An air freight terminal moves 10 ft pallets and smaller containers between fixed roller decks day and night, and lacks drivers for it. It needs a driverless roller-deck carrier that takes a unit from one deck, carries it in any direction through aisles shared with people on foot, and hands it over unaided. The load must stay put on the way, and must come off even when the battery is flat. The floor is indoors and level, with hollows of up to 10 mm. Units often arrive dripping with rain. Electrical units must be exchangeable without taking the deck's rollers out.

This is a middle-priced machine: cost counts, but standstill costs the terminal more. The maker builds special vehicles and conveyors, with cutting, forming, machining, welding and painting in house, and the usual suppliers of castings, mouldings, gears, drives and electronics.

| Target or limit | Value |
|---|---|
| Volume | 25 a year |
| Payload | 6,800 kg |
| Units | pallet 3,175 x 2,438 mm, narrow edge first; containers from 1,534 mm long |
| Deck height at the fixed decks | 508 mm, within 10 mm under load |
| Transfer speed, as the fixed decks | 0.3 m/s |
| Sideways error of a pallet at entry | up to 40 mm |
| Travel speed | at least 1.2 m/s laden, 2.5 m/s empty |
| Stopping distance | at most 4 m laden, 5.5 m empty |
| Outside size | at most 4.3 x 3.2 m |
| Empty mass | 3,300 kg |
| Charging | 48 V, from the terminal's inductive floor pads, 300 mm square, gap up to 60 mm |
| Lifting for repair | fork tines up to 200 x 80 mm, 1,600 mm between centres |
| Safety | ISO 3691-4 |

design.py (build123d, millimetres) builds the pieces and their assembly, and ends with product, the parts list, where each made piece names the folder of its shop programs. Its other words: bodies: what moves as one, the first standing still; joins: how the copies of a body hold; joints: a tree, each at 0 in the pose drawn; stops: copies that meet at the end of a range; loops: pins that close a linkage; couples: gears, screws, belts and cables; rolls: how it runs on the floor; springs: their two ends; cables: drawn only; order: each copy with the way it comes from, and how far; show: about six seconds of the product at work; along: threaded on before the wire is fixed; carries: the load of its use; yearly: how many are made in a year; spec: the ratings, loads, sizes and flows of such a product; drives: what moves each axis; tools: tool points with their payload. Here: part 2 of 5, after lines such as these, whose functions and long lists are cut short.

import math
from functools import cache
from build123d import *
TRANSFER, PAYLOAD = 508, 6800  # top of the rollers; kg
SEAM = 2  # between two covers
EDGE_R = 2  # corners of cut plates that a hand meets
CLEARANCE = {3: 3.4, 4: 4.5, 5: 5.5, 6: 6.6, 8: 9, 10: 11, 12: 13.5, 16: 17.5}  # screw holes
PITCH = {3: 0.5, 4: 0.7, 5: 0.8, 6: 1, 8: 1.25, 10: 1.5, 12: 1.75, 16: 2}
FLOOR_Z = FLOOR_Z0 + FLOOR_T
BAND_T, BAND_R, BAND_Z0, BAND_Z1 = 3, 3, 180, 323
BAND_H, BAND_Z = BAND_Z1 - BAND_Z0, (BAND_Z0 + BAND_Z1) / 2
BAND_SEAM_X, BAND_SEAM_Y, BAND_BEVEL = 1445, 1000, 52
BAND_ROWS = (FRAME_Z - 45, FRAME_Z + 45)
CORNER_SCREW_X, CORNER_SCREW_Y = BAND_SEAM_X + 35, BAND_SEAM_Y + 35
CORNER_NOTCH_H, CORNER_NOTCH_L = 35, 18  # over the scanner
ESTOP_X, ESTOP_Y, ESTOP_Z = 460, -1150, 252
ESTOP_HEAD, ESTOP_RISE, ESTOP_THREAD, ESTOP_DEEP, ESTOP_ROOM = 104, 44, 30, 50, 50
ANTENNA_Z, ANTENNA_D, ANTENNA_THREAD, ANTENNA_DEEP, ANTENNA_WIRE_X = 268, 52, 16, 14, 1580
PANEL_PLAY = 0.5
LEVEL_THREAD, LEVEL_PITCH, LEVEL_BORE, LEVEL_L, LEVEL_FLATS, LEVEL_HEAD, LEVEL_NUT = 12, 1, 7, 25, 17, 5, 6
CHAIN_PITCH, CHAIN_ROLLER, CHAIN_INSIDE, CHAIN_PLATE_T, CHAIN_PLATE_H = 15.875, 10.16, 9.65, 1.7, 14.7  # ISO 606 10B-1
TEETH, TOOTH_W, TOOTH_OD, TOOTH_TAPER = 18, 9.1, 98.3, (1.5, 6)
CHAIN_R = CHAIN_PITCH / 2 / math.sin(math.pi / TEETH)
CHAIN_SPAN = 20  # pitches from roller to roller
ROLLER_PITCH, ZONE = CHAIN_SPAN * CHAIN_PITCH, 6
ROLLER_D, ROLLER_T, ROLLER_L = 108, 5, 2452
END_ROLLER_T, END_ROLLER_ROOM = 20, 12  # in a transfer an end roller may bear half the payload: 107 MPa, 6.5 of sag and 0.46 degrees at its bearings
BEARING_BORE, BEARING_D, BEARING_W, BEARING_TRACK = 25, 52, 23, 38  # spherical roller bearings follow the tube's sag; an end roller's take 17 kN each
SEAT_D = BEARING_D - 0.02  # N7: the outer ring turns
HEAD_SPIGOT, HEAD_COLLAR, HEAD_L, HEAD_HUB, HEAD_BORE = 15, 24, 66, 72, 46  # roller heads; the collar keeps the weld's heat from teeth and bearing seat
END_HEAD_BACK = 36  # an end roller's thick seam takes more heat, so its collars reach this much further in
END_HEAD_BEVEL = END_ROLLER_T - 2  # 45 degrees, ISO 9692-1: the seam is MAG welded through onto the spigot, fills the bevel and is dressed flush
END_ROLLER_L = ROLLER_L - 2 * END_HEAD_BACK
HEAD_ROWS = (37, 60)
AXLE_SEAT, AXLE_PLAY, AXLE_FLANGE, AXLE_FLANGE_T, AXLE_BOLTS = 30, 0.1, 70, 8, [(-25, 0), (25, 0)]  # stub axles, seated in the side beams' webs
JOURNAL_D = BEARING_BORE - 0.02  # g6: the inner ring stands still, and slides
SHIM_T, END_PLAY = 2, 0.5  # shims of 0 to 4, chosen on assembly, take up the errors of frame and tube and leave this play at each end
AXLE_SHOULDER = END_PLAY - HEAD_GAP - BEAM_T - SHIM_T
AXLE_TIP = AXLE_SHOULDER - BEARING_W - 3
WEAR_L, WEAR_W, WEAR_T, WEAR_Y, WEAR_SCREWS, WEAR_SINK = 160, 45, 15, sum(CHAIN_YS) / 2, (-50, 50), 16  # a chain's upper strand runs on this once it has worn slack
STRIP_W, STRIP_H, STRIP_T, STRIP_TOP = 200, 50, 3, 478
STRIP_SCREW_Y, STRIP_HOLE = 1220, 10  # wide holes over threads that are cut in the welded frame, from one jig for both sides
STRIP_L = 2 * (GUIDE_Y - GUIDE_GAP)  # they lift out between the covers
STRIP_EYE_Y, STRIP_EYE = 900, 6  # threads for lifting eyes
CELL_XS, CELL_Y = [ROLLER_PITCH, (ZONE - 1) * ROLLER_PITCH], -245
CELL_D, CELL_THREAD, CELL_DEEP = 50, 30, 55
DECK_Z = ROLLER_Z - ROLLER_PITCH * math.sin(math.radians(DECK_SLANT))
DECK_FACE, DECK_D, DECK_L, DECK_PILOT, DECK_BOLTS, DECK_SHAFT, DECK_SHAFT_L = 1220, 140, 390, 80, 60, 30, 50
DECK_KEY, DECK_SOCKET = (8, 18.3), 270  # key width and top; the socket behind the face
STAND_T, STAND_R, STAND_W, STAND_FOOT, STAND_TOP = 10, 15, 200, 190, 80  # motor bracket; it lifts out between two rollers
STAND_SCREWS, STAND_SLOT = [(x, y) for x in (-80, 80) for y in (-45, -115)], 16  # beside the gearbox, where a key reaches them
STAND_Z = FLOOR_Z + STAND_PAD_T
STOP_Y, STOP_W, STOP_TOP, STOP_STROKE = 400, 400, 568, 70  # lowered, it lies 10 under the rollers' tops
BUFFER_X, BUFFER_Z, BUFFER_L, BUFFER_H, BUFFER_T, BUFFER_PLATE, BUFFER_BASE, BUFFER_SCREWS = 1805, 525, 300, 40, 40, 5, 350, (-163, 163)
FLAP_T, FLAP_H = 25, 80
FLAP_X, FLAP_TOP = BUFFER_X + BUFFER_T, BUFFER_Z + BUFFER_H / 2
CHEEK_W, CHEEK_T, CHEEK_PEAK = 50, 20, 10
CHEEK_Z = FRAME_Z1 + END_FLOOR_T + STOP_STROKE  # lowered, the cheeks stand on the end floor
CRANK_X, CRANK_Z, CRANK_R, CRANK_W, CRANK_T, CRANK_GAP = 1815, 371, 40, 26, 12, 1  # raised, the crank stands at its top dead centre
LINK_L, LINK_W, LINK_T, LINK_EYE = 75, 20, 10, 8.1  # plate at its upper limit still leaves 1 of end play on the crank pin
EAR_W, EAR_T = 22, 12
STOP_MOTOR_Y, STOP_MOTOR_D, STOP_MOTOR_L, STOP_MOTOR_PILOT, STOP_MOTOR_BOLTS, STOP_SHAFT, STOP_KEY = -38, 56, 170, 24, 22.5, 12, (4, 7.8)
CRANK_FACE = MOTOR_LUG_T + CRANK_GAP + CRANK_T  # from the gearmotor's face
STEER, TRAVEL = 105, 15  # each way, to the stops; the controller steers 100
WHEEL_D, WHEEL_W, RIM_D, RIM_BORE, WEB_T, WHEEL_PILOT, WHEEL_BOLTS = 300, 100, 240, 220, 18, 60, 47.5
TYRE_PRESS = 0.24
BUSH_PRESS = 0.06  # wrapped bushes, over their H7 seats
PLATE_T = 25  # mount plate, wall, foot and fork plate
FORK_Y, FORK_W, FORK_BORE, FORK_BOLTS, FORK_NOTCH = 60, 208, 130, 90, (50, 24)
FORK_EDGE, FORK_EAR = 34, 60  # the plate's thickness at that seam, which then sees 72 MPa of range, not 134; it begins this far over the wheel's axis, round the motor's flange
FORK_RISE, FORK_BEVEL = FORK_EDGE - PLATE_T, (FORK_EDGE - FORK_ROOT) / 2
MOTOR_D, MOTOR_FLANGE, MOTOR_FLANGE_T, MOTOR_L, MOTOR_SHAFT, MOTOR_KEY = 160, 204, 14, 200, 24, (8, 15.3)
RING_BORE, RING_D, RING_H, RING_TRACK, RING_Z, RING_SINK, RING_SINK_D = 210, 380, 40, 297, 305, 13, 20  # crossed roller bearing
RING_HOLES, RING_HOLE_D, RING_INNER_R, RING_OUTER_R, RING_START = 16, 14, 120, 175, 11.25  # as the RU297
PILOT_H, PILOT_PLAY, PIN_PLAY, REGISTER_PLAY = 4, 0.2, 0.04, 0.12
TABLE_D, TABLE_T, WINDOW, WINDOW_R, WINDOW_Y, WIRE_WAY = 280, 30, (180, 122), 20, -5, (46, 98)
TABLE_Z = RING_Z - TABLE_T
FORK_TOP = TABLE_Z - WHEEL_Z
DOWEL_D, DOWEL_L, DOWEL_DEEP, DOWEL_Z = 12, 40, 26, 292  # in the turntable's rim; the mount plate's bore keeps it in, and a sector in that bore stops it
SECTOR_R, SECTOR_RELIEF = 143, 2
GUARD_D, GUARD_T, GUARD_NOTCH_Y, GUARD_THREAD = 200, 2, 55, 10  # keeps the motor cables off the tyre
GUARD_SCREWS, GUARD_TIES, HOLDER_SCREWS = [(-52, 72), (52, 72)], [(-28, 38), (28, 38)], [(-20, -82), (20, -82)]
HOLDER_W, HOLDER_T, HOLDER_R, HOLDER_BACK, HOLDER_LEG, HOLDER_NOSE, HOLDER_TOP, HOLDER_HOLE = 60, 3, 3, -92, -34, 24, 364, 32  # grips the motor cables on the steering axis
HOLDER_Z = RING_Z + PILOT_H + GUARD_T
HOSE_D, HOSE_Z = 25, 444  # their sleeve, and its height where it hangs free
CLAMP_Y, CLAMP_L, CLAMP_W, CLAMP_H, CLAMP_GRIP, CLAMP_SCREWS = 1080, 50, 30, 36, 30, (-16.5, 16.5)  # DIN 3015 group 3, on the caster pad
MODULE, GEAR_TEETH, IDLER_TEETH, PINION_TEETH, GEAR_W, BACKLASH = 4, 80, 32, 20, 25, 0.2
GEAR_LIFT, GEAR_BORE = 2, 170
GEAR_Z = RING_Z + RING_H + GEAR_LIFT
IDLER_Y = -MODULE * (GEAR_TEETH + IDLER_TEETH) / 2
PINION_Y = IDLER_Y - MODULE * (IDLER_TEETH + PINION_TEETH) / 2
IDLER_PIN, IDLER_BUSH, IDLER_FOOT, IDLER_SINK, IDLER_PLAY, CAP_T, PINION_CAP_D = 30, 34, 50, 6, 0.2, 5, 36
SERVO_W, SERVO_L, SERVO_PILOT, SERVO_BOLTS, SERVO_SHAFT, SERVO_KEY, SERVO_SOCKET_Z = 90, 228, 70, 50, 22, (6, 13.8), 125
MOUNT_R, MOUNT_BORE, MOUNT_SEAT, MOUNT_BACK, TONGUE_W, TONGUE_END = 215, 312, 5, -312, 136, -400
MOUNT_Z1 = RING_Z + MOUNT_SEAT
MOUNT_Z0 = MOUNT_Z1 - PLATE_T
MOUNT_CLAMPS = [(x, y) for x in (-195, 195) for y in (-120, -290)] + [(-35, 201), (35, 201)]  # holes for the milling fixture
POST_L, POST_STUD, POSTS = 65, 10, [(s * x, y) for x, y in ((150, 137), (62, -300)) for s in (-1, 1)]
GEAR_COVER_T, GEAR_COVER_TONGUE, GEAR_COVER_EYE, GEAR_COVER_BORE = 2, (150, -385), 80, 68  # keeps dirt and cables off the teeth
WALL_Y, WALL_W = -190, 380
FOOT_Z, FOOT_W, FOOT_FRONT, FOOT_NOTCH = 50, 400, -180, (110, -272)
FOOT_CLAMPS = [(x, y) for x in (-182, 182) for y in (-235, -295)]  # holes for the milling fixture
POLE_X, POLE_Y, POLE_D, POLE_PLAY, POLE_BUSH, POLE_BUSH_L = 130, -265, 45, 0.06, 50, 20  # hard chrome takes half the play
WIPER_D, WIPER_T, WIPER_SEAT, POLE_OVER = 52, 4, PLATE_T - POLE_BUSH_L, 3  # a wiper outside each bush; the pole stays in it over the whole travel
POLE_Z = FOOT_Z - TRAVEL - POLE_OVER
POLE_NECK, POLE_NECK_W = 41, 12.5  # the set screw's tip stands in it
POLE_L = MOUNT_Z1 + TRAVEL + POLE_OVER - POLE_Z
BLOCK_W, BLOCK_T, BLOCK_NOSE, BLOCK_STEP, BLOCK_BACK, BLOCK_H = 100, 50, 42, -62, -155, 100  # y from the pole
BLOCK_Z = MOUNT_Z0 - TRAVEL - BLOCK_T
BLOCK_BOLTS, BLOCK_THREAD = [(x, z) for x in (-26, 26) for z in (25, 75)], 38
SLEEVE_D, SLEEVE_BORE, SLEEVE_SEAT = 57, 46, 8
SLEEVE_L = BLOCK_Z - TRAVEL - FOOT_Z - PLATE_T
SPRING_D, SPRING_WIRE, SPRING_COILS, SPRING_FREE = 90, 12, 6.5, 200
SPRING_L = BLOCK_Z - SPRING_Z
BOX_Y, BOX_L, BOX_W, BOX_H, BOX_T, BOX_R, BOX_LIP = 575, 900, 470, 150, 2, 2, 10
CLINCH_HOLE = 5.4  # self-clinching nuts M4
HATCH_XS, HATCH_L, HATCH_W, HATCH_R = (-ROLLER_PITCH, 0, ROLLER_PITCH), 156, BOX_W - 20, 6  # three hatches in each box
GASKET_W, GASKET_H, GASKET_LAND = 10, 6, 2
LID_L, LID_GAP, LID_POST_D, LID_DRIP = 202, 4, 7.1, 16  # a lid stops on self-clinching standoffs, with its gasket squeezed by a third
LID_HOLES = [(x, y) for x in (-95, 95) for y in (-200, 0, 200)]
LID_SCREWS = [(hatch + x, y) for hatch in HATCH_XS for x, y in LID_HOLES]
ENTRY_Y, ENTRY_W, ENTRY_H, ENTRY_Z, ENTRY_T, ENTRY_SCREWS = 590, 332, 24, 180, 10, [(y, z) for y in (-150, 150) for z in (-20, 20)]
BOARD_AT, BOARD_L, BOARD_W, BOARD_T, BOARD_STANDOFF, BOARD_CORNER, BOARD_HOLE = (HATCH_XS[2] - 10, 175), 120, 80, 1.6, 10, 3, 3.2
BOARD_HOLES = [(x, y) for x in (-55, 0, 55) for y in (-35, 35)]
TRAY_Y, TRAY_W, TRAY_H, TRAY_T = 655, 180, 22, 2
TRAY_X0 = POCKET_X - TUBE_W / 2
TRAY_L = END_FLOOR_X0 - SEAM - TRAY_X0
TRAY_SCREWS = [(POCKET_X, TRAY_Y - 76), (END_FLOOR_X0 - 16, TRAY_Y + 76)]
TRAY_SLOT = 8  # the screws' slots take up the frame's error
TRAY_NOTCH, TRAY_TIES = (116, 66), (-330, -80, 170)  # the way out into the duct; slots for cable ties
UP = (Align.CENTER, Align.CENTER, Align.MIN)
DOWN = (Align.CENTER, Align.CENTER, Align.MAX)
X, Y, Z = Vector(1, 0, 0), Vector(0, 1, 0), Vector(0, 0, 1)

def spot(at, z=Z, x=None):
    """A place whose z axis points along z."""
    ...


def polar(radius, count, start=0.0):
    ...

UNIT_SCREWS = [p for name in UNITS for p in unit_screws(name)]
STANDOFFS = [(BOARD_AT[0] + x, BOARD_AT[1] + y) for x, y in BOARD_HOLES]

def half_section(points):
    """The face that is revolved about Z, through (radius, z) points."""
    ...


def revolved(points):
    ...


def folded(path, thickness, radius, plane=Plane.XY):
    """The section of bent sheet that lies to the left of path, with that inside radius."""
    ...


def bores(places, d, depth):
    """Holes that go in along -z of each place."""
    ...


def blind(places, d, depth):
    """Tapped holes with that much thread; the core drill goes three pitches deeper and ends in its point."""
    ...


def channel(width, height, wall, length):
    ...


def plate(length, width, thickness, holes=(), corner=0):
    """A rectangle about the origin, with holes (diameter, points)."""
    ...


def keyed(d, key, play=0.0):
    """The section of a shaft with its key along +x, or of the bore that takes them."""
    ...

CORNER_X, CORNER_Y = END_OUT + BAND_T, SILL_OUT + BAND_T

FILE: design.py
CORNER_SIDE, CORNER_END = CORNER_X - BAND_SEAM_X - SEAM / 2, CORNER_Y - BAND_SEAM_Y - SEAM / 2


def band_corner(hand):
    """The outer faces meet on the Z axis. hand: 1 on the far side, -1 on the near side."""
    path = [(0, -hand * CORNER_END), (0, -hand * BAND_BEVEL), (-BAND_BEVEL, 0), (-CORNER_SIDE, 0)]
    with BuildPart() as corner:
        extrude(folded(path[::hand], BAND_T, BAND_R), amount=BAND_H / 2, both=True)
        screws = [spot((CORNER_SCREW_X - CORNER_X, 0, z - BAND_Z), hand * Y) for z in BAND_ROWS]
        screws += [spot((0, hand * (CORNER_SCREW_Y - CORNER_Y), z - BAND_Z), X) for z in BAND_ROWS]
        add(bores(screws, CLEARANCE[6], BAND_T), mode=Mode.SUBTRACT)
    return corner.part


@cache
def make_scanner_corner():
    with BuildPart() as corner:
        add(band_corner(1))
        with Locations((0, 0, -BAND_H / 2)):
            Box(2 * (BAND_BEVEL + CORNER_NOTCH_L), 2 * (BAND_BEVEL + CORNER_NOTCH_L), CORNER_NOTCH_H, align=UP, mode=Mode.SUBTRACT)
    return corner.part


@cache
def make_antenna_corner():
    with BuildPart() as corner:
        add(band_corner(-1))
        add(bores([spot((-BAND_BEVEL / 2, BAND_BEVEL / 2, ANTENNA_Z - BAND_Z), X - Y, Z)], ANTENNA_THREAD + PANEL_PLAY, BAND_T), mode=Mode.SUBTRACT)
        add(bores([spot((0, ESTOP_Y + CORNER_Y, ESTOP_Z - BAND_Z), X)], ESTOP_THREAD + PANEL_PLAY, BAND_T), mode=Mode.SUBTRACT)
    return corner.part


@cache
def make_deck_strip():
    with BuildPart() as strip:
        add(channel(STRIP_W, STRIP_H, STRIP_T, STRIP_L))
        add(bores([spot((s * STRIP_SCREW_Y, 0, 0), -Z) for s in (-1, 1)], STRIP_HOLE, STRIP_T), mode=Mode.SUBTRACT)
        add(bores([spot((s * STRIP_EYE_Y, 0, 0), -Z) for s in (-1, 1)], STRIP_EYE, STRIP_T), mode=Mode.SUBTRACT)
    return strip.part


@cache
def make_sensor_strip():
    with BuildPart() as strip:
        add(make_deck_strip())
        add(bores([spot((CELL_Y, 0, 0), -Z)], CELL_THREAD + PANEL_PLAY, STRIP_T), mode=Mode.SUBTRACT)
    return strip.part


# ================================================================ rollers and their drive
def roller_tube(wall, length):
    with BuildPart() as tube:
        Cylinder(ROLLER_D / 2, length)
        Hole(ROLLER_D / 2 - wall)
    return tube.part


@cache
def make_roller_tube():
    return roller_tube(ROLLER_T, ROLLER_L)


@cache
def make_end_roller_tube():
    return roller_tube(END_ROLLER_T, END_ROLLER_L)


def axle_section(journal):
    """The flange bears on z = 0."""
    r, seat, rim = journal / 2, (AXLE_SEAT - AXLE_PLAY) / 2, AXLE_FLANGE / 2
    return [(0, AXLE_TIP), (BEARING_BORE / 2 - 1, AXLE_TIP), (r, AXLE_TIP + 2), (r, AXLE_SHOULDER), (seat - 0.5, AXLE_SHOULDER), (seat, AXLE_SHOULDER + 1), (seat, 0),
            (rim, 0), (rim, AXLE_FLANGE_T - 1), (rim - 1, AXLE_FLANGE_T), (0, AXLE_FLANGE_T)]


@cache
def make_roller_axle():
    with BuildPart() as axle:
        revolve(half_section(axle_section(JOURNAL_D)), axis=Axis.Z)
        with Locations(*AXLE_BOLTS):
            Hole(CLEARANCE[8] / 2)
    return axle.part


@cache
def make_axle_shim():
    with BuildPart() as shim:
        with BuildSketch():
            Circle(AXLE_FLANGE / 2)
            Circle(AXLE_SEAT / 2 + 1, mode=Mode.SUBTRACT)
            with Locations(*AXLE_BOLTS):
                Circle(CLEARANCE[8] / 2, mode=Mode.SUBTRACT)
        extrude(amount=SHIM_T)
    return shim.part


@cache
def make_chain_guide():
    with BuildPart() as guide:
        with BuildSketch(Plane.XZ):
            Trapezoid(WEAR_L + WEAR_T, WEAR_T, 45)
        extrude(amount=WEAR_W / 2, both=True)
        with Locations(*[(x, 0, WEAR_T / 2) for x in WEAR_SCREWS]):
            CounterSinkHole(CLEARANCE[6] / 2, WEAR_SINK / 2, counter_sink_angle=90)
    return guide.part


def ring_section(bore, d, length, edge=0.5):
    r, R = bore / 2, d / 2
    return [(r + edge, 0), (R - edge, 0), (R, edge), (R, length - edge), (R - edge, length), (r + edge, length), (r, length - edge), (r, edge)]


def head_section(hub, wall, back=0, bevel=0, stock=0.0):
    """The collar meets the end of a tube with that wall at z = -back; hub: the outline from the collar to the outer face; bevel: for the weld; stock: left in the seat for grinding."""
    spigot, collar, seat, bore, tip = ROLLER_D / 2 - wall - 0.2, ROLLER_D / 2, SEAT_D / 2 - stock, HEAD_BORE / 2, -back - HEAD_SPIGOT
    seam = [(collar - bevel, -back), (collar, bevel - back)] if bevel else [(collar, -back)]
    return [(bore + 1, tip), (spigot - 1, tip), (spigot, tip + 1), (spigot, -back), *seam, (collar, HEAD_COLLAR), *hub,
            (seat + 1 + stock, HEAD_L), (seat, HEAD_L - 1 - stock), (seat, HEAD_L - BEARING_W), (bore, HEAD_L - BEARING_W), (bore, tip + 1)]


def tooth_section(z, hub):
    (side, depth), tip = TOOTH_TAPER, TOOTH_OD / 2
    a, b = z - TOOTH_W / 2, z + TOOTH_W / 2
    return [(hub, a), (tip - depth, a), (tip, a + side), (tip, b - side), (tip - depth, b), (hub, b)]


IDLE_HUB = [(HEAD_HUB / 2, HEAD_COLLAR), (HEAD_HUB / 2, HEAD_L - 1), (HEAD_HUB / 2 - 1, HEAD_L)]
SPROCKET_ROWS = [(HEAD_HUB / 2, HEAD_COLLAR), *(p for z in HEAD_ROWS for p in tooth_section(z, HEAD_HUB / 2)), (HEAD_HUB / 2, HEAD_L)]


def tooth_gap():
    """An ISO 606 tooth gap along +x: the seat's floor, its end, a point of the flank, and the flank's end beyond the tips."""
    seat, flank, half = 0.505 * CHAIN_ROLLER, 0.12 * CHAIN_ROLLER * (TEETH + 2), math.radians(70 - 45 / TEETH)
    centre = Vector(CHAIN_R - (seat + flank) * math.cos(half), (seat + flank) * math.sin(half))
    on_flank = [centre + Vector(flank * math.cos(half), -flank * math.sin(half)).rotate(Axis.Z, a) for a in (0, 8.5, 17)]
    return [(CHAIN_R - seat, 0)] + [(p.X, p.Y) for p in on_flank]


@cache
def tooth_gaps():
    floor, end, flank, tip = tooth_gap()
    with BuildSketch() as gap:
        with BuildLine():
            ThreePointArc(end, floor, (end[0], -end[1]))
            for s in (-1, 1):
                ThreePointArc(*[(x, s * y) for x, y in (end, flank, tip)])
            Polyline(tip, (tip[0] + 3, tip[1]), (tip[0] + 3, -tip[1]), (tip[0], -tip[1]))
        make_face()
    with BuildSketch() as gaps:
        with PolarLocations(0, TEETH, 90):
            add(gap.sketch)
    return gaps.sketch


@cache
def make_idle_head():
    return revolved(head_section(IDLE_HUB, ROLLER_T))


@cache
def make_end_idle_head():
    return revolved(head_section(IDLE_HUB, END_ROLLER_T, END_HEAD_BACK, END_HEAD_BEVEL))


def sprocket_head(wall, back=0, bevel=0):
    with BuildPart() as head:
        revolve(half_section(head_section(SPROCKET_ROWS, wall, back, bevel)), axis=Axis.Z)
        extrude(Pos(0, 0, HEAD_L) * tooth_gaps(), amount=HEAD_L - HEAD_COLLAR - 1, dir=-Z, mode=Mode.SUBTRACT)
    return head.part


@cache
def make_sprocket_head():
    return sprocket_head(ROLLER_T)


@cache
def make_end_sprocket_head():
    return sprocket_head(END_ROLLER_T, END_HEAD_BACK, END_HEAD_BEVEL)


@cache
def make_motor_bracket():
    """The gearmotor's face bears on y = 0. The slots set the chain's tension."""
    axis = DECK_Z - STAND_Z
    with BuildPart() as bracket:
        extrude(folded([(-STAND_FOOT, 0), (STAND_T, 0), (STAND_T, axis + STAND_TOP)], STAND_T, STAND_R, Plane.YZ), amount=STAND_W / 2, both=True)
        add(bores([spot((0, STAND_T, axis), Y)], DECK_PILOT + 0.5, STAND_T), mode=Mode.SUBTRACT)
        add(bores([spot((x, STAND_T, axis + z), Y) for x, z in polar(DECK_BOLTS, 4, 45)], CLEARANCE[10], STAND_T), mode=Mode.SUBTRACT)
        with BuildSketch():
            with Locations(*STAND_SCREWS):
                SlotCenterToCenter(STAND_SLOT, CLEARANCE[12])
        extrude(amount=STAND_T, mode=Mode.SUBTRACT)
    return bracket.part


# ================================================================ plate stops
@cache
def make_stop_flap():
    return plate(STOP_W - 2 * CHEEK_T, FLAP_H, FLAP_T, [(8, [(y, (FLAP_H - BUFFER_H) / 2) for y in BUFFER_SCREWS])])


@cache
def make_stop_cheek():
    """Its foot is at the origin, and the load comes from -x."""
    half, peak = CHEEK_W / 2, STOP_TOP - CHEEK_Z
    with BuildPart() as cheek:
        with BuildSketch() as outline:
            Polygon((-half, 0), (half, 0), (half, FLAP_TOP - CHEEK_Z), (CHEEK_PEAK / 2, peak), (-CHEEK_PEAK / 2, peak), (-half, TRANSFER - CHEEK_Z), align=None)
            fillet(outline.vertices(), 4)
        extrude(amount=CHEEK_T)
    return cheek.part


@cache
def make_stop_ear():
    with BuildPart() as ear:
        with BuildSketch():
            Circle(EAR_W / 2)
            Rectangle(FLAP_X - CRANK_X, EAR_W, align=(Align.MIN, Align.CENTER))
            Circle(3, mode=Mode.SUBTRACT)  # M6 for the link
        extrude(amount=EAR_T)
    return ear.part


@cache
def make_stop_crank():
    with BuildPart() as crank:
        with BuildSketch():
            with Locations((CRANK_R / 2, 0)):
                SlotCenterToCenter(CRANK_R, CRANK_W)
            add(keyed(STOP_SHAFT, STOP_KEY), mode=Mode.SUBTRACT)  # DIN 6885 key 4 x 4
            with Locations((CRANK_R, 0)):
                Circle(3, mode=Mode.SUBTRACT)  # M6 for the link
        extrude(amount=CRANK_T)
        add(bores([spot((0, CRANK_W / 2, CRANK_T / 2), Y)], 5, CRANK_W / 2), mode=Mode.SUBTRACT)  # the set screw keeps it on the shaft
    return crank.part


@cache
def make_stop_link():
    with BuildPart() as link:
        with BuildSketch():
            SlotCenterToCenter(LINK_L, LINK_W)
            with GridLocations(LINK_L, 0, 2, 1):
                Circle(LINK_EYE / 2, mode=Mode.SUBTRACT)
        extrude(amount=LINK_T)
    return link.part


# ================================================================ drive module
@cache
def make_mount_plate():
    flank = Vector(0, MOUNT_R).rotate(Axis.Z, STEER)
    with BuildPart() as mount:
        with BuildSketch() as outline:
            with BuildLine():
                CenterArc((0, 0), MOUNT_R, 0, 180)
                side = [(MOUNT_R, 0), (MOUNT_R, MOUNT_BACK), (TONGUE_W / 2, MOUNT_BACK), (TONGUE_W / 2, TONGUE_END)]
                Polyline(*side, *[(-x, y) for x, y in side[::-1]])
            make_face()
            fillet(outline.vertices().filter_by_position(Axis.Y, TONGUE_END, MOUNT_BACK), 12)
        extrude(amount=PLATE_T)
        with Locations((0, 0, PLATE_T)):
            CounterBoreHole(MOUNT_BORE / 2, (RING_D + PILOT_PLAY) / 2, MOUNT_SEAT)  # centres the slewing bearing
            with PolarLocations(RING_OUTER_R, RING_HOLES, RING_START):
                Hole(6)
            with Locations((-POLE_X, POLE_Y), (POLE_X, POLE_Y)):
                CounterBoreHole(POLE_BUSH / 2, WIPER_D / 2, WIPER_SEAT)
            with Locations((0, IDLER_Y)):
                CounterBoreHole(6, IDLER_PIN / 2, IDLER_SINK + 1)
            with Locations((0, PINION_Y)):
                Hole(SERVO_PILOT / 2)
                with PolarLocations(SERVO_BOLTS, 4, 45):
                    Hole(CLEARANCE[8] / 2)
            with Locations(*MOUNT_CLAMPS):
                Hole(CLEARANCE[8] / 2)
        with BuildSketch():  # the sector's ends stop the steering
            with Locations((0, -DOWEL_D / 2 / math.sin(math.radians(STEER)))):
                Polygon((0, 0), (flank.X, flank.Y), (flank.X, -MOUNT_R), (-flank.X, -MOUNT_R), (-flank.X, flank.Y), align=None)
            Circle(MOUNT_BORE / 2, mode=Mode.INTERSECT)
            Circle(SECTOR_R, mode=Mode.SUBTRACT)
        extrude(amount=PLATE_T - MOUNT_SEAT - SECTOR_RELIEF)
        add(blind([Pos(x, y, PLATE_T) for x, y in POSTS], 6, POST_STUD + 2), mode=Mode.SUBTRACT)
    return mount.part


@cache
def make_gear_cover():
    width, end = GEAR_COVER_TONGUE
    with BuildPart() as cover:
        with BuildSketch():
            Circle(MOUNT_R)
            RectangleRounded(width, -end, 20, align=(Align.CENTER, Align.MAX))
            for d, places in ((GEAR_COVER_EYE, [(0, 0)]), (IDLER_FOOT + 4, [(0, IDLER_Y)]), (PINION_CAP_D + 4, [(0, PINION_Y)]), (CLEARANCE[6], POSTS)):
                with Locations(*places):
                    Circle(d / 2, mode=Mode.SUBTRACT)
        extrude(amount=GEAR_COVER_T)
    return cover.part


@cache
def make_tyre_guard():
    with BuildPart() as guard:
        with BuildSketch():
            Circle(GUARD_D / 2)
            with Locations((0, GUARD_NOTCH_Y)):
                RectangleRounded(WIRE_WAY[0], GUARD_D, 12, align=(Align.CENTER, Align.MIN), mode=Mode.SUBTRACT)
            with Locations(*GUARD_TIES):  # a tie here keeps the cores off the sheet's edge
                SlotOverall(10, 4, rotation=90, mode=Mode.SUBTRACT)
            with Locations(*GUARD_SCREWS, *HOLDER_SCREWS):
                Circle(CLEARANCE[5] / 2, mode=Mode.SUBTRACT)
        extrude(amount=GUARD_T)
    return guard.part


@cache
def make_cable_holder():
    top = HOLDER_TOP - HOLDER_Z
    with BuildPart() as holder:
        path = [(HOLDER_BACK, 0), (HOLDER_LEG, 0), (HOLDER_LEG, top - HOLDER_T), (HOLDER_NOSE, top - HOLDER_T)]
        extrude(folded(path, HOLDER_T, HOLDER_R, Plane.YZ), amount=HOLDER_W / 2, both=True)
        add(bores([Pos(0, 0, top)], HOLDER_HOLE, HOLDER_T), mode=Mode.SUBTRACT)
        add(bores([Pos(x, y, HOLDER_T) for x, y in HOLDER_SCREWS], CLEARANCE[5], HOLDER_T), mode=Mode.SUBTRACT)
    return holder.part


@cache
def make_mount_wall():
    return plate(WALL_W, MOUNT_Z0 - FOOT_Z - PLATE_T, PLATE_T)


@cache
def make_mount_foot():
    with BuildPart() as foot:
        with BuildSketch() as outline:
            side = [(FOOT_W / 2, FOOT_FRONT), (FOOT_W / 2, MOUNT_BACK), (FOOT_NOTCH[0] / 2, MOUNT_BACK), (FOOT_NOTCH[0] / 2, FOOT_NOTCH[1])]
            Polygon(*[(-x, y) for x, y in side], *side[::-1], align=None)
            fillet(outline.vertices(), 12)
            with Locations(*FOOT_CLAMPS):
                Circle(CLEARANCE[8] / 2, mode=Mode.SUBTRACT)
        extrude(amount=PLATE_T)
        with Locations(*[spot((s * POLE_X, POLE_Y, 0), -Z) for s in (-1, 1)]):
            CounterBoreHole(POLE_BUSH / 2, WIPER_D / 2, WIPER_SEAT)
    return foot.part


@cache
def make_pole_block():
    with BuildPart() as block:
        with BuildSketch(Plane.YZ) as side:
            Polygon((BLOCK_BACK, 0), (BLOCK_NOSE, 0), (BLOCK_NOSE, BLOCK_T), (BLOCK_STEP, BLOCK_T), (BLOCK_STEP, BLOCK_H), (BLOCK_BACK, BLOCK_H), align=None)
        extrude(amount=BLOCK_W / 2, both=True)
        with Locations((0, 0, BLOCK_T)):
            Hole(POLE_D / 2)
        with Locations(spot((BLOCK_W / 2, 0, BLOCK_T / 2), X)):
            Hole(6)  # for the set screw, from either side
        add(blind([spot((x, BLOCK_BACK, z), -Y) for x, z in BLOCK_BOLTS], 16, BLOCK_THREAD), mode=Mode.SUBTRACT)
    return block.part


NECK_Z0, NECK_Z1 = (BLOCK_Z + BLOCK_T / 2 - POLE_Z + s * POLE_NECK_W / 2 for s in (-1, 1))


def pole_section(r):
    end = POLE_D / 2 - 1
    return [(0, 0), (end, 0), (r, 2), (r, NECK_Z0), (POLE_NECK / 2, NECK_Z0), (POLE_NECK / 2, NECK_Z1), (r, NECK_Z1), (r, POLE_L - 2), (end, POLE_L), (0, POLE_L)]


@cache
def make_guide_pole():
    return revolved(pole_section((POLE_D - POLE_PLAY) / 2))


SLEEVE_SECTION = [(SLEEVE_BORE / 2 + 1, 0), (SPRING_D / 2, 0), (SPRING_D / 2, SLEEVE_SEAT), (SLEEVE_D / 2, SLEEVE_SEAT), (SLEEVE_D / 2, SLEEVE_L - 1), (SLEEVE_D / 2 - 1, SLEEVE_L),
                  (SLEEVE_BORE / 2 + 1, SLEEVE_L), (SLEEVE_BORE / 2, SLEEVE_L - 1), (SLEEVE_BORE / 2, 1)]


@cache
def make_spring_sleeve():
    return revolved(SLEEVE_SECTION)


@cache
def make_suspension_spring():
    with BuildPart() as spring:
        Cylinder(SPRING_D / 2, SPRING_L, align=UP)
        Hole(SPRING_D / 2 - SPRING_WIRE)
    return spring.part


PILOT_R = (RING_BORE - PILOT_PLAY) / 2
TABLE_THREAD = 19
RING_CLAMPS, PILOT_CLAMPS = polar(RING_INNER_R, 4, 45), [(-45, -80), (45, -80)]  # holes for the milling fixtures
TABLE_CLAMPS = [(x, y) for x in (-46, 46) for y in (-112, 112)]  # the turntable's lie clear of the fork plate's seam


def table_section(stock=0.0):
    """stock: left on the bearing's seat and pilot until the fork plate is welded on."""
    rim, top = TABLE_D / 2, TABLE_T + PILOT_H
    return [(0, 0), (rim - 1, 0), (rim, 1), (rim, TABLE_T - 1), (rim - 1 - stock, TABLE_T + stock), (PILOT_R + stock, TABLE_T + stock), (PILOT_R + stock, top - 1 - stock), (PILOT_R - 1, top), (0, top)]


def table_window():
    """The tyre's crown lies in it, and the motor cables come down through its bay."""
    with BuildSketch() as window:
        with Locations((0, WINDOW_Y)):
            RectangleRounded(*WINDOW, WINDOW_R)
        Rectangle(*WIRE_WAY, align=(Align.CENTER, Align.MIN))
        fillet([v for v in window.vertices() if abs(v.X) < WIRE_WAY[0] and v.Y > 0], 12)
    return window.sketch


@cache
def make_turntable():
    with BuildPart() as table:
        revolve(half_section(table_section()), axis=Axis.Z)
        extrude(table_window(), amount=TABLE_T + PILOT_H, dir=Z, mode=Mode.SUBTRACT)
        add(blind([Pos(x, y, TABLE_T) for x, y in polar(RING_INNER_R, RING_HOLES, RING_START)], 12, TABLE_THREAD), mode=Mode.SUBTRACT)
        add(blind([Pos(x, y, TABLE_T + PILOT_H) for x, y in GUARD_SCREWS + HOLDER_SCREWS], 5, GUARD_THREAD), mode=Mode.SUBTRACT)
        with Locations(*TABLE_CLAMPS, *PILOT_CLAMPS):
            Hole(CLEARANCE[8] / 2)
        with Locations(spot((0, TABLE_D / 2, DOWEL_Z - TABLE_Z), Y)):
            add(revolved([(0, 0), (DOWEL_D / 2, 0), (DOWEL_D / 2, -0.5 - DOWEL_DEEP), (0, -0.5 - DOWEL_DEEP - 0.3 * DOWEL_D)]), mode=Mode.SUBTRACT)
    return table.part


def fork_blank():
    """The motor bears on z = 0."""
    with BuildPart() as fork:
        with BuildSketch(Plane.XY.offset(-FORK_RISE)):
            Circle(FORK_W / 2)
            Rectangle(FORK_W, FORK_TOP, align=(Align.CENTER, Align.MIN))
            with Locations((0, FORK_TOP)):
                RectangleRounded(FORK_NOTCH[0], 2 * FORK_NOTCH[1], 12, mode=Mode.SUBTRACT)  # cable way
            Circle(FORK_BORE / 2, mode=Mode.SUBTRACT)  # centres gearbox and motor
            with PolarLocations(FORK_BOLTS, 6):
                Circle(CLEARANCE[10] / 2, mode=Mode.SUBTRACT)
        extrude(amount=FORK_EDGE)
        with BuildSketch(Plane.XY.offset(-FORK_RISE)):  # milled away under the motor
            Circle(MOTOR_FLANGE / 2 + 2)
            with Locations((0, FORK_EAR)):
                Rectangle(FORK_W + 20, FORK_W, align=(Align.CENTER, Align.MAX))
        extrude(amount=FORK_RISE, mode=Mode.SUBTRACT)
    return fork.part


@cache
def make_fork_plate():
    with BuildPart() as fork:
        add(fork_blank())
        top, low, high, reach = FORK_TOP + 1, -FORK_RISE - 1, PLATE_T + 1, FORK_BEVEL + 2
        with BuildSketch(Plane.YZ):  # the seam's bevels
            Polygon((top - reach, low), (top, low), (top, low + reach), align=None)
            Polygon((top - reach, high), (top, high - reach), (top, high), align=None)
        extrude(amount=FORK_W, both=True, mode=Mode.SUBTRACT)
    return fork.part

def gear_outline(teeth):
    """Involute teeth of 20 degrees with a gap along +x; the roots have the fillet that the hob's corner leaves."""
    pitch, depth, slope = MODULE * teeth / 2, 1.25 * MODULE, math.tan(math.radians(20))
    base, root, tip, half_gap = pitch * math.cos(math.radians(20)), pitch - depth, pitch + MODULE, math.pi * MODULE / 4 + BACKLASH / 2

    def involute(r):
        angle = math.acos(min(base / r, 1))
        return math.tan(angle) - angle

    def at(radius, angle, gap, side):
        return Vector(radius, 0).rotate(Axis.Z, gap * 360 / teeth + side * math.degrees(angle))

    def cut_by_corner(rolled):
        point = Vector(corner - depth, rolled)
        point += point.normalized() * corner + X * pitch
        return point.length, (half_gap - depth * slope - corner * math.tan(math.radians(35)) - rolled) / pitch + math.atan2(point.Y, point.X)

    corner = 0.2 * MODULE
    foot = [cut_by_corner(f * (depth - corner) / slope) for f in (0, 0.15, 0.35, 0.65, 1)]
    radii = [foot[-1][0] + f * (tip - foot[-1][0]) for f in (0.15, 0.4, 0.7, 1)]
    flank = foot[-1:] + [(r, half_gap / pitch + involute(r) - involute(pitch)) for r in radii]
    edges = []
    for k in range(teeth):
        edges += [Edge.make_spline([at(*p, k, side) for p in curve]) for curve in (foot, flank) for side in (-1, 1)]
        edges.append(Edge.make_three_point_arc(at(*foot[0], k, -1), at(root, 0, k, 0), at(*foot[0], k, 1)))
        edges.append(Edge.make_three_point_arc(at(*flank[-1], k, 1), at(tip, 0, k + 0.5, 0), at(*flank[-1], k + 1, -1)))
    return Face(Wire(edges))


def tip_d(teeth):
    return MODULE * (teeth + 2)


GEAR_HUB = [(GEAR_BORE / 2 + 1, -GEAR_LIFT - PILOT_H), (PILOT_R - 1, -GEAR_LIFT - PILOT_H), (PILOT_R, 1 - GEAR_LIFT - PILOT_H), (PILOT_R, -GEAR_LIFT), (TABLE_D / 2, -GEAR_LIFT), (TABLE_D / 2, 0)]
GEAR_TOP = [(GEAR_BORE / 2 + 3, GEAR_W), (GEAR_BORE / 2, GEAR_W - 3), (GEAR_BORE / 2, 1 - GEAR_LIFT - PILOT_H)]


def gear_section(rim):
    return [*GEAR_HUB, (rim, 0), (rim, GEAR_W), *GEAR_TOP]


def wheel_section(bore, rim):
    return [(bore / 2 + 1, 0), (rim, 0), (rim, GEAR_W), (bore / 2 + 1, GEAR_W), (bore / 2, GEAR_W - 1), (bore / 2, 1)]


def toothed(section, teeth):
    with BuildPart() as wheel:
        revolve(half_section(section), axis=Axis.Z)
        extrude(Pos(0, 0, -GEAR_W) * gear_outline(teeth), amount=3 * GEAR_W, dir=Z, mode=Mode.INTERSECT)
    return wheel.part


@cache
def make_steering_gear():
    with BuildPart() as gear:
        add(toothed(gear_section(tip_d(GEAR_TEETH)), GEAR_TEETH))
        with Locations((0, 0, GEAR_W)):
            with PolarLocations(RING_INNER_R, RING_HOLES, RING_START):
                CounterBoreHole(CLEARANCE[12] / 2, RING_SINK_D / 2, RING_SINK)
            with Locations(*RING_CLAMPS):
                Hole(CLEARANCE[8] / 2)
    return gear.part


@cache
def make_idler_gear():
    return toothed(wheel_section(IDLER_BUSH, tip_d(IDLER_TEETH)), IDLER_TEETH)


@cache
def make_steering_pinion():
    with BuildPart() as pinion:
        add(toothed(wheel_section(SERVO_SHAFT, tip_d(PINION_TEETH)), PINION_TEETH))
        Box(SERVO_KEY[1], SERVO_KEY[0], GEAR_W, align=(Align.MIN, Align.CENTER, Align.MIN), mode=Mode.SUBTRACT)
    return pinion.part


PIN_SHOULDER = GEAR_Z - IDLER_PLAY - MOUNT_Z1
PIN_TOP = PIN_SHOULDER + GEAR_W + 2 * IDLER_PLAY
PIN_R = (IDLER_PIN - PIN_PLAY) / 2
IDLER_PIN_SECTION = [(CLEARANCE[12] / 2, -IDLER_SINK), (PIN_R - 0.5, -IDLER_SINK), (PIN_R, 0.5 - IDLER_SINK), (PIN_R, 0), (IDLER_FOOT / 2, 0), (IDLER_FOOT / 2, PIN_SHOULDER),
                     (PIN_R, PIN_SHOULDER), (PIN_R, PIN_TOP - 1), (PIN_R - 0.5, PIN_TOP), (CLEARANCE[12] / 2, PIN_TOP)]


@cache
def make_idler_pin():
    return revolved(IDLER_PIN_SECTION)


IDLER_CAP_SECTION = ring_section(CLEARANCE[12], IDLER_FOOT, CAP_T)
PINION_CAP_SECTION = ring_section(CLEARANCE[8], PINION_CAP_D, CAP_T)


@cache
def make_idler_cap():
    return revolved(IDLER_CAP_SECTION)


@cache
def make_pinion_cap():
    return revolved(PINION_CAP_SECTION)


RIM_R = (RIM_D + TYRE_PRESS) / 2
HUB_SECTION = [(WHEEL_PILOT / 2 + 1, 0), (RIM_R - 1, 0), (RIM_R, 3), (RIM_R, WHEEL_W - 3), (RIM_R - 1, WHEEL_W), (RIM_BORE / 2 + 1, WHEEL_W), (RIM_BORE / 2, WHEEL_W - 1),
               (RIM_BORE / 2, WEB_T + 5), (RIM_BORE / 2 - 5, WEB_T), (WHEEL_PILOT / 2 + 1, WEB_T), (WHEEL_PILOT / 2, WEB_T - 1), (WHEEL_PILOT / 2, 1)]


@cache
def make_wheel_hub():
    with BuildPart() as hub:
        revolve(half_section(HUB_SECTION), axis=Axis.Z)
        add(bores([spot((x, y, 0), -Z) for x, y in polar(WHEEL_BOLTS, 8)], CLEARANCE[12], WEB_T), mode=Mode.SUBTRACT)
    return hub.part


# ================================================================ control box
# Trough, ends and rim are welded tight. The box is bedded on sealant, and the screws through its bottom have thread sealant.
WALL_H = BOX_H - BOX_T


@cache
def make_control_box():
    with BuildPart() as box:
        path = [(-BOX_W / 2, WALL_H), (-BOX_W / 2, 0), (BOX_W / 2, 0), (BOX_W / 2, WALL_H)]
        extrude(folded(path, BOX_T, BOX_R, Plane.YZ), amount=BOX_L / 2, both=True)
        add(bores([Pos(x, y, BOX_T) for x, y in UNIT_SCREWS], CLEARANCE[5], BOX_T), mode=Mode.SUBTRACT)
        add(bores([Pos(x, y, BOX_T) for x, y in STANDOFFS], CLEARANCE[3], BOX_T), mode=Mode.SUBTRACT)
    return box.part


@cache
def make_box_end():
    """It fills the trough's section; y counts from the box's underside."""
    with BuildPart() as end:
        with BuildSketch() as outline:
            with Locations((0, BOX_T)):
                Rectangle(BOX_W - 2 * BOX_T, WALL_H - BOX_T, align=(Align.CENTER, Align.MIN))
            fillet(outline.vertices().group_by(Axis.Y)[0], BOX_R)
        extrude(amount=BOX_T)
    return end.part


@cache
def make_box_front():
    with BuildPart() as front:
        add(make_box_end())
        with BuildSketch():
            with Locations((ENTRY_Y - BOX_Y, ENTRY_Z - FLOOR_Z)):
                RectangleRounded(ENTRY_W, ENTRY_H, 4)
                with Locations(*ENTRY_SCREWS):
                    Circle(CLINCH_HOLE / 2)
        extrude(amount=BOX_T, mode=Mode.SUBTRACT)
    return front.part


@cache
def make_box_rim():
    with BuildPart() as rim:
        add(plate(BOX_L + 2 * BOX_LIP, BOX_W + 2 * BOX_LIP, BOX_T, [(LID_POST_D, LID_SCREWS)], 10))
        with BuildSketch():
            with Locations(*[(x, 0) for x in HATCH_XS]):
                RectangleRounded(HATCH_L, HATCH_W, HATCH_R)
        extrude(amount=BOX_T, mode=Mode.SUBTRACT)
    return rim.part


@cache
def make_box_lid():
    """Its ends hang over the rim and shed water."""
    half = BOX_W / 2 + BOX_LIP + BOX_R
    with BuildPart() as lid:
        extrude(folded([(-half, -LID_DRIP), (-half, 0), (half, 0), (half, -LID_DRIP)], BOX_T, BOX_R, Plane.YZ), amount=LID_L / 2, both=True)
        with Locations(*LID_HOLES):
            Hole(CLEARANCE[4] / 2)
    return lid.part


TRAY_HOLES = [(x - TRAY_X0 - TRAY_L / 2, y - TRAY_Y) for x, y in TRAY_SCREWS]


@cache
def make_cable_tray():
    with BuildPart() as tray:
        path = [(-TRAY_W / 2, TRAY_H), (-TRAY_W / 2, 0), (TRAY_W / 2, 0), (TRAY_W / 2, TRAY_H)]
        extrude(folded(path, TRAY_T, BOX_R, Plane.YZ), amount=TRAY_L / 2, both=True)
        with BuildSketch():
            with Locations(*TRAY_HOLES):
                SlotCenterToCenter(TRAY_SLOT, CLEARANCE[6])
            with Locations((TRAY_L / 2, -TRAY_W / 2)):
                RectangleRounded(2 * TRAY_NOTCH[0], 2 * TRAY_NOTCH[1], 10)
            with Locations(*[(x, s * (TRAY_W / 2 - 15)) for x in TRAY_TIES for s in (-1, 1)]):
                SlotOverall(10, 4)
        extrude(amount=TRAY_H, mode=Mode.SUBTRACT)
    return tray.part


@cache
def make_output_board():
    return plate(BOARD_L, BOARD_W, BOARD_T, [(BOARD_HOLE, BOARD_HOLES)], BOARD_CORNER)


# ================================================================ standard parts
def with_socket(section, across, top, depth):
    with BuildPart() as screw:
        revolve(half_section(section), axis=Axis.Z)
        with BuildSketch(Plane.XY.offset(top)):
            RegularPolygon(across / 2, 6, major_radius=False)
        extrude(amount=-depth, mode=Mode.SUBTRACT)
    return screw.part


def shank(d, length):
    lead = min(0.6, 0.12 * d)
    return [(0, -length), (d / 2 - lead, -length), (d / 2, lead - length)]


@cache
def make_cap_screw(d, length):  # ISO 4762
    head, key = {3: (5.5, 2.5), 4: (7, 3), 5: (8.5, 4), 6: (10, 5), 8: (13, 6), 10: (16, 8), 12: (18, 10), 16: (24, 14)}[d]
    return with_socket([*shank(d, length), (d / 2, 0), (head / 2, 0), (head / 2, 0.9 * d), (head / 2 - 0.09 * d, d), (0, d)], key, d, 0.55 * d)


@cache
def make_button_screw(d, length):  # ISO 7380
    head, key, high = 1.75 * d, {4: 2.5, 5: 3, 6: 4, 8: 5}[d], 0.55 * d
    return with_socket([*shank(d, length), (d / 2, 0), (head / 2, 0), (head / 2, 0.15 * high), (0.45 * head, 0.4 * high), (0.23 * head, high), (0, high)], key, high, 0.6 * high)


@cache
def make_countersunk_screw(d, length):  # ISO 10642
    return with_socket([*shank(d, length), (d / 2, -0.62 * d), (1.12 * d, 0), (0, 0)], 0.6 * d, 0, 0.44 * d)


@cache
def make_set_screw(d, length):  # ISO 4026
    return with_socket([*shank(d, length), (d / 2, 0), (0, 0)], d / 2, 0, 0.65 * d)


@cache
def make_shoulder_screw(d, length, thread, reach, head, high):  # ISO 7379
    return with_socket([*shank(thread, reach), (thread / 2, 0), (d / 2 - 0.01, 0), (d / 2 - 0.01, length), (head / 2, length), (head / 2, length + high), (0, length + high)], d / 2, length + high, 0.6 * high)


@cache
def make_washer(bore, d, thickness):  # ISO 7089
    return revolved([(bore / 2, 0), (d / 2, 0), (d / 2, thickness), (bore / 2, thickness)])


@cache
def make_bush(bore, d, length):
    return revolved(ring_section(bore + 0.02, d + BUSH_PRESS, length, 0.3))


@cache
def make_pole_wiper():
    """Its lip, at the top, is as wide as it is before the pole spreads it."""
    lip, case = POLE_D / 2 - 0.25, (WIPER_D + BUSH_PRESS) / 2
    return revolved([(lip + 1, 0), (case, 0), (case, WIPER_T), (case - 1, WIPER_T), (case - 1, 1.5), (lip + 1.8, 1.5), (lip + 1, WIPER_T), (lip, WIPER_T)])


@cache
def make_clinch_nut():
    return revolved([(2, -0.9), (CLINCH_HOLE / 2, -0.9), (CLINCH_HOLE / 2, 0), (3.95, 0), (3.95, 2), (2, 2)])


@cache
def make_lid_post():
    return revolved([(2, 0), (LID_POST_D / 2, 0), (LID_POST_D / 2, BOX_T + LID_GAP), (2, BOX_T + LID_GAP)])


@cache
def make_lid_gasket():
    """Stuck on the rim, and as high as it is before the lid squeezes it."""
    with BuildPart() as gasket:
        with BuildSketch():
            out = GASKET_LAND + GASKET_W
            RectangleRounded(HATCH_L + 2 * out, HATCH_W + 2 * out, HATCH_R + out)
            offset(amount=-GASKET_W, mode=Mode.SUBTRACT)
        extrude(amount=GASKET_H)
    return gasket.part


@cache
def make_dowel():  # ISO 8734, m6
    r = DOWEL_D / 2 + 0.006
    return revolved([(0, 0), (r - 0.4, 0), (r, 1.6), (r, DOWEL_L - 1.6), (r - 0.4, DOWEL_L), (0, DOWEL_L)])


@cache
def make_stop_buffer():
    """Rubber between two steel plates; the longer one has the screws."""
    with BuildPart() as buffer:
        add(plate(BUFFER_BASE, BUFFER_H, BUFFER_PLATE, [(CLEARANCE[8], [(y, 0) for y in BUFFER_SCREWS])], EDGE_R))
        Box(BUFFER_L - 2, BUFFER_H - 2, BUFFER_T, align=UP)
        with Locations((0, 0, BUFFER_T)):
            Box(BUFFER_L, BUFFER_H, BUFFER_PLATE, align=DOWN)
        chamfer(buffer.edges().group_by(Axis.Z)[-1], 2)
    return buffer.part


@cache
def make_hose_clamp():  # DIN 3015; both halves
    with BuildPart() as clamp:
        with BuildSketch():
            RectangleRounded(CLAMP_L, CLAMP_W, 4)
        extrude(amount=CLAMP_H)
        with Locations(spot((0, 0, CLAMP_H / 2), Y)):
            Hole(HOSE_D / 2)
        with Locations(*[(x, 0, CLAMP_H) for x in CLAMP_SCREWS]):
            CounterBoreHole(CLEARANCE[6] / 2, 5.5, CLAMP_H - CLAMP_GRIP)
    return clamp.part


@cache
def make_panel_nut(d, across, thickness):
    with BuildPart() as nut:
        with BuildSketch():
            RegularPolygon(across / 2, 6, major_radius=False)
            Circle(d / 2, mode=Mode.SUBTRACT)
        extrude(amount=-thickness)
    return nut.part


@cache
def make_levelling_screw():
    """Its tip bears on z = 0, and the screw that clamps it there passes through it."""
    with BuildPart() as screw:
        Cylinder(LEVEL_THREAD / 2, LEVEL_L, align=UP)
        chamfer(screw.edges().group_by(Axis.Z)[0], 0.5)
        with BuildSketch(Plane.XY.offset(LEVEL_L)):
            RegularPolygon(LEVEL_FLATS / 2, 6, major_radius=False)
        extrude(amount=LEVEL_HEAD)
        Hole(LEVEL_BORE / 2)
    return screw.part


@cache
def make_standoff(d, across, length, stud):
    with BuildPart() as standoff:
        Cylinder(0.59 * across, length, align=UP)
        chamfer(standoff.edges().filter_by(GeomType.CIRCLE), 0.08 * across)
        with BuildSketch():
            RegularPolygon(across / 2, 6, major_radius=False, rotation=30)
        extrude(amount=length, mode=Mode.INTERSECT)
        with Locations((0, 0, length)):
            Cylinder(d / 2, stud, align=DOWN, mode=Mode.SUBTRACT)
        Cylinder(d / 2 - 0.65 * PITCH[d], 1.5 * PITCH[d], align=DOWN)  # undercut
        with Locations((0, 0, -1.5 * PITCH[d])):
            Cylinder(d / 2, stud - 1.5 * PITCH[d], align=DOWN)
        chamfer(standoff.edges().group_by(Axis.Z)[0], 0.6 * PITCH[d])
    return standoff.part


def race(track, height, ball, gap):
    """The track between two rings, upward; the rolling elements are drawn as one ridge on the inner ring."""
    r = track / 2 + gap
    return [(r, 0), (r, height / 2 - ball), (r + ball, height / 2), (r, height / 2 + ball), (r, height)]


@cache
def make_bearing_inner_ring():
    return revolved([(BEARING_BORE / 2 + 1, BEARING_W), (BEARING_BORE / 2, BEARING_W - 1), (BEARING_BORE / 2, 1), (BEARING_BORE / 2 + 1, 0), *race(BEARING_TRACK, BEARING_W, 4, -0.02)])


@cache
def make_bearing_outer_ring():
    return revolved([(BEARING_D / 2 - 1, BEARING_W), (BEARING_D / 2, BEARING_W - 1), (BEARING_D / 2, 1), (BEARING_D / 2 - 1, 0), *race(BEARING_TRACK, BEARING_W, 4, 0.02)])


@cache
def make_slewing_inner_ring():
    with BuildPart() as ring:
        revolve(half_section([(RING_BORE / 2 + 1, RING_H), (RING_BORE / 2, RING_H - 1), (RING_BORE / 2, 1), (RING_BORE / 2 + 1, 0), *race(RING_TRACK, RING_H, 11, -0.03)]), axis=Axis.Z)
        with PolarLocations(RING_INNER_R, RING_HOLES, RING_START):
            Hole(RING_HOLE_D / 2)
    return ring.part


@cache
def make_slewing_outer_ring():
    with BuildPart() as ring:
        revolve(half_section([(RING_D / 2 - 1.5, RING_H), (RING_D / 2, RING_H - 1.5), (RING_D / 2, 1.5), (RING_D / 2 - 1.5, 0), *race(RING_TRACK, RING_H, 11, 0.03)]), axis=Axis.Z)
        with Locations((0, 0, RING_H)):
            with PolarLocations(RING_OUTER_R, RING_HOLES, RING_START):
                CounterBoreHole(RING_HOLE_D / 2, RING_SINK_D / 2, RING_SINK)
    return ring.part


@cache
def make_chain():
    """One closed loop round sprockets at the origin and at x = ROLLER_PITCH."""
    wrap = [Vector(0, CHAIN_R).rotate(Axis.Z, -i * 360 / TEETH) for i in range(TEETH // 2)]
    half = [Vector(i * CHAIN_PITCH, CHAIN_R) for i in range(CHAIN_SPAN)] + [p + X * ROLLER_PITCH for p in wrap]
    pins = half + [X * ROLLER_PITCH - p for p in half]
    links = [Location((a + b) / 2, math.degrees(math.atan2((b - a).Y, (b - a).X))) for a, b in zip(pins, pins[1:] + pins[:1])]
    with BuildPart() as chain:
        for k in (0, 1):  # inner and outer plates
            for z in (CHAIN_INSIDE / 2 + k * CHAIN_PLATE_T, -CHAIN_INSIDE / 2 - (k + 1) * CHAIN_PLATE_T):
                with BuildSketch(Plane.XY.offset(z)):
                    with Locations(*links[k::2]):
                        SlotCenterToCenter(CHAIN_PITCH, CHAIN_PLATE_H - 2 * k)
                extrude(amount=CHAIN_PLATE_T)
        with Locations(*pins):
            Cylinder(CHAIN_ROLLER / 2, CHAIN_INSIDE)
    return chain.part


# ================================================================ bought drives; a gearmotor's face lies on z = 0 and its shaft points up
RUN = 0.05


def rotor_room(shaft, core, z0, z1, top, play=0.0):
    """A shaft from z0 to top with its core up to z1, or with play the room that it turns in."""
    return revolved([(0, z0 - play), (core / 2 + play, z0 - play), (core / 2 + play, z1 + play), (shaft / 2 + play, z1 + play), (shaft / 2 + play, top), (0, top)])


@cache
def make_deck_gearmotor():
    r = DECK_D / 2
    with BuildPart() as case:
        revolve(half_section([(0, 4), (DECK_PILOT / 2, 4), (DECK_PILOT / 2, 0), (r + 3, 0), (r + 3, -20), (r - 6, -20), (r - 6, -130), (r, -130), (r, -305),  # gearbox, motor
                              (r - 6, -305), (r - 6, -360), (30, -360), (30, -DECK_L), (0, -DECK_L)]), axis=Axis.Z)  # brake, encoder
        with Locations((0, r, -DECK_SOCKET)):
            Box(60, 30, 60)
        add(rotor_room(DECK_SHAFT, 90, -110, -30, 4, RUN), mode=Mode.SUBTRACT)
        add(bores([Pos(x, y) for x, y in polar(DECK_BOLTS, 4, 45)], 10, 20), mode=Mode.SUBTRACT)
    return case.part


@cache
def make_deck_gearmotor_shaft():
    with BuildPart() as shaft:
        add(rotor_room(DECK_SHAFT, 90, -110, -30, DECK_SHAFT_L))
        extrude(Pos(0, 0, 12) * keyed(DECK_SHAFT, DECK_KEY, 0.3), amount=DECK_SHAFT_L - 12, dir=Z)
    return shaft.part


SPROCKET_HUB, SPROCKET_BACK, SPROCKET_SCREW_Z = 62, -26, -16


@cache
def make_motor_sprocket():
    with BuildPart() as sprocket:
        revolve(half_section([(0, SPROCKET_BACK), (SPROCKET_HUB / 2, SPROCKET_BACK), *tooth_section(0, SPROCKET_HUB / 2), (0, TOOTH_W / 2)]), axis=Axis.Z)
        extrude(tooth_gaps(), amount=TOOTH_W, both=True, mode=Mode.SUBTRACT)
        extrude(keyed(DECK_SHAFT, DECK_KEY), amount=-SPROCKET_BACK, both=True, mode=Mode.SUBTRACT)
        add(bores([spot((0, SPROCKET_HUB / 2, SPROCKET_SCREW_Z), Y)], 8, SPROCKET_HUB / 2), mode=Mode.SUBTRACT)
    return sprocket.part


@cache
def make_stop_gearmotor():
    r = STOP_MOTOR_D / 2
    with BuildPart() as case:
        revolve(half_section([(0, 3), (STOP_MOTOR_PILOT / 2, 3), (STOP_MOTOR_PILOT / 2, 0), (r, 0), (r, -65), (r - 2, -65), (r - 2, -145), (r - 8, -145), (r - 8, -STOP_MOTOR_L), (0, -STOP_MOTOR_L)]), axis=Axis.Z)
        add(rotor_room(STOP_SHAFT, 30, -50, -20, 3, RUN), mode=Mode.SUBTRACT)
        add(bores([Pos(x, y) for x, y in polar(STOP_MOTOR_BOLTS, 4, 45)], 5, 12), mode=Mode.SUBTRACT)
    return case.part


@cache
def make_stop_gearmotor_shaft():
    with BuildPart() as shaft:
        add(rotor_room(STOP_SHAFT, 30, -50, -20, CRANK_FACE))
        extrude(Pos(0, 0, CRANK_FACE) * keyed(STOP_SHAFT, STOP_KEY, 0.3), amount=CRANK_T, dir=-Z)
    return shaft.part


SERVO_SEAT = GEAR_Z - MOUNT_Z0  # the shaft's shoulder, under the pinion


@cache
def make_steering_servo():
    with BuildPart() as case:
        with BuildSketch():
            RectangleRounded(SERVO_W, SERVO_W, 8)
        extrude(amount=-90)  # gearbox
        with BuildSketch(Plane.XY.offset(-90)):
            RectangleRounded(SERVO_W - 10, SERVO_W - 10, 10)
        extrude(amount=-105)  # motor
        Cylinder(36, SERVO_L, align=DOWN)  # brake and encoder
        Cylinder(SERVO_PILOT / 2, SERVO_SEAT - 6, align=UP)
        with Locations(spot((10 - SERVO_W / 2, -15, SERVO_SOCKET_Z - MOUNT_Z0), -X)):
            Cylinder(13, 25, align=UP)
        add(rotor_room(35, 56, -60, -20, SERVO_SEAT, RUN), mode=Mode.SUBTRACT)
        add(bores([Pos(x, y) for x, y in polar(SERVO_BOLTS, 4, 45)], 8, 18), mode=Mode.SUBTRACT)
    return case.part


@cache
def make_steering_servo_shaft():
    with BuildPart() as shaft:
        add(rotor_room(35, 56, -60, -20, SERVO_SEAT))
        extrude(Pos(0, 0, SERVO_SEAT) * keyed(SERVO_SHAFT, SERVO_KEY, 0.3), amount=GEAR_W - 1, dir=Z)
        with Locations((0, 0, SERVO_SEAT + GEAR_W - 1)):
            Hole(4, 20)
    return shaft.part


# The traction unit lies along z, which is y in its module.
FLANGE_Y = WEB_T - WHEEL_W / 2
MOTOR_Y = FORK_Y + PLATE_T
BRAKE_Y = MOTOR_Y + MOTOR_L
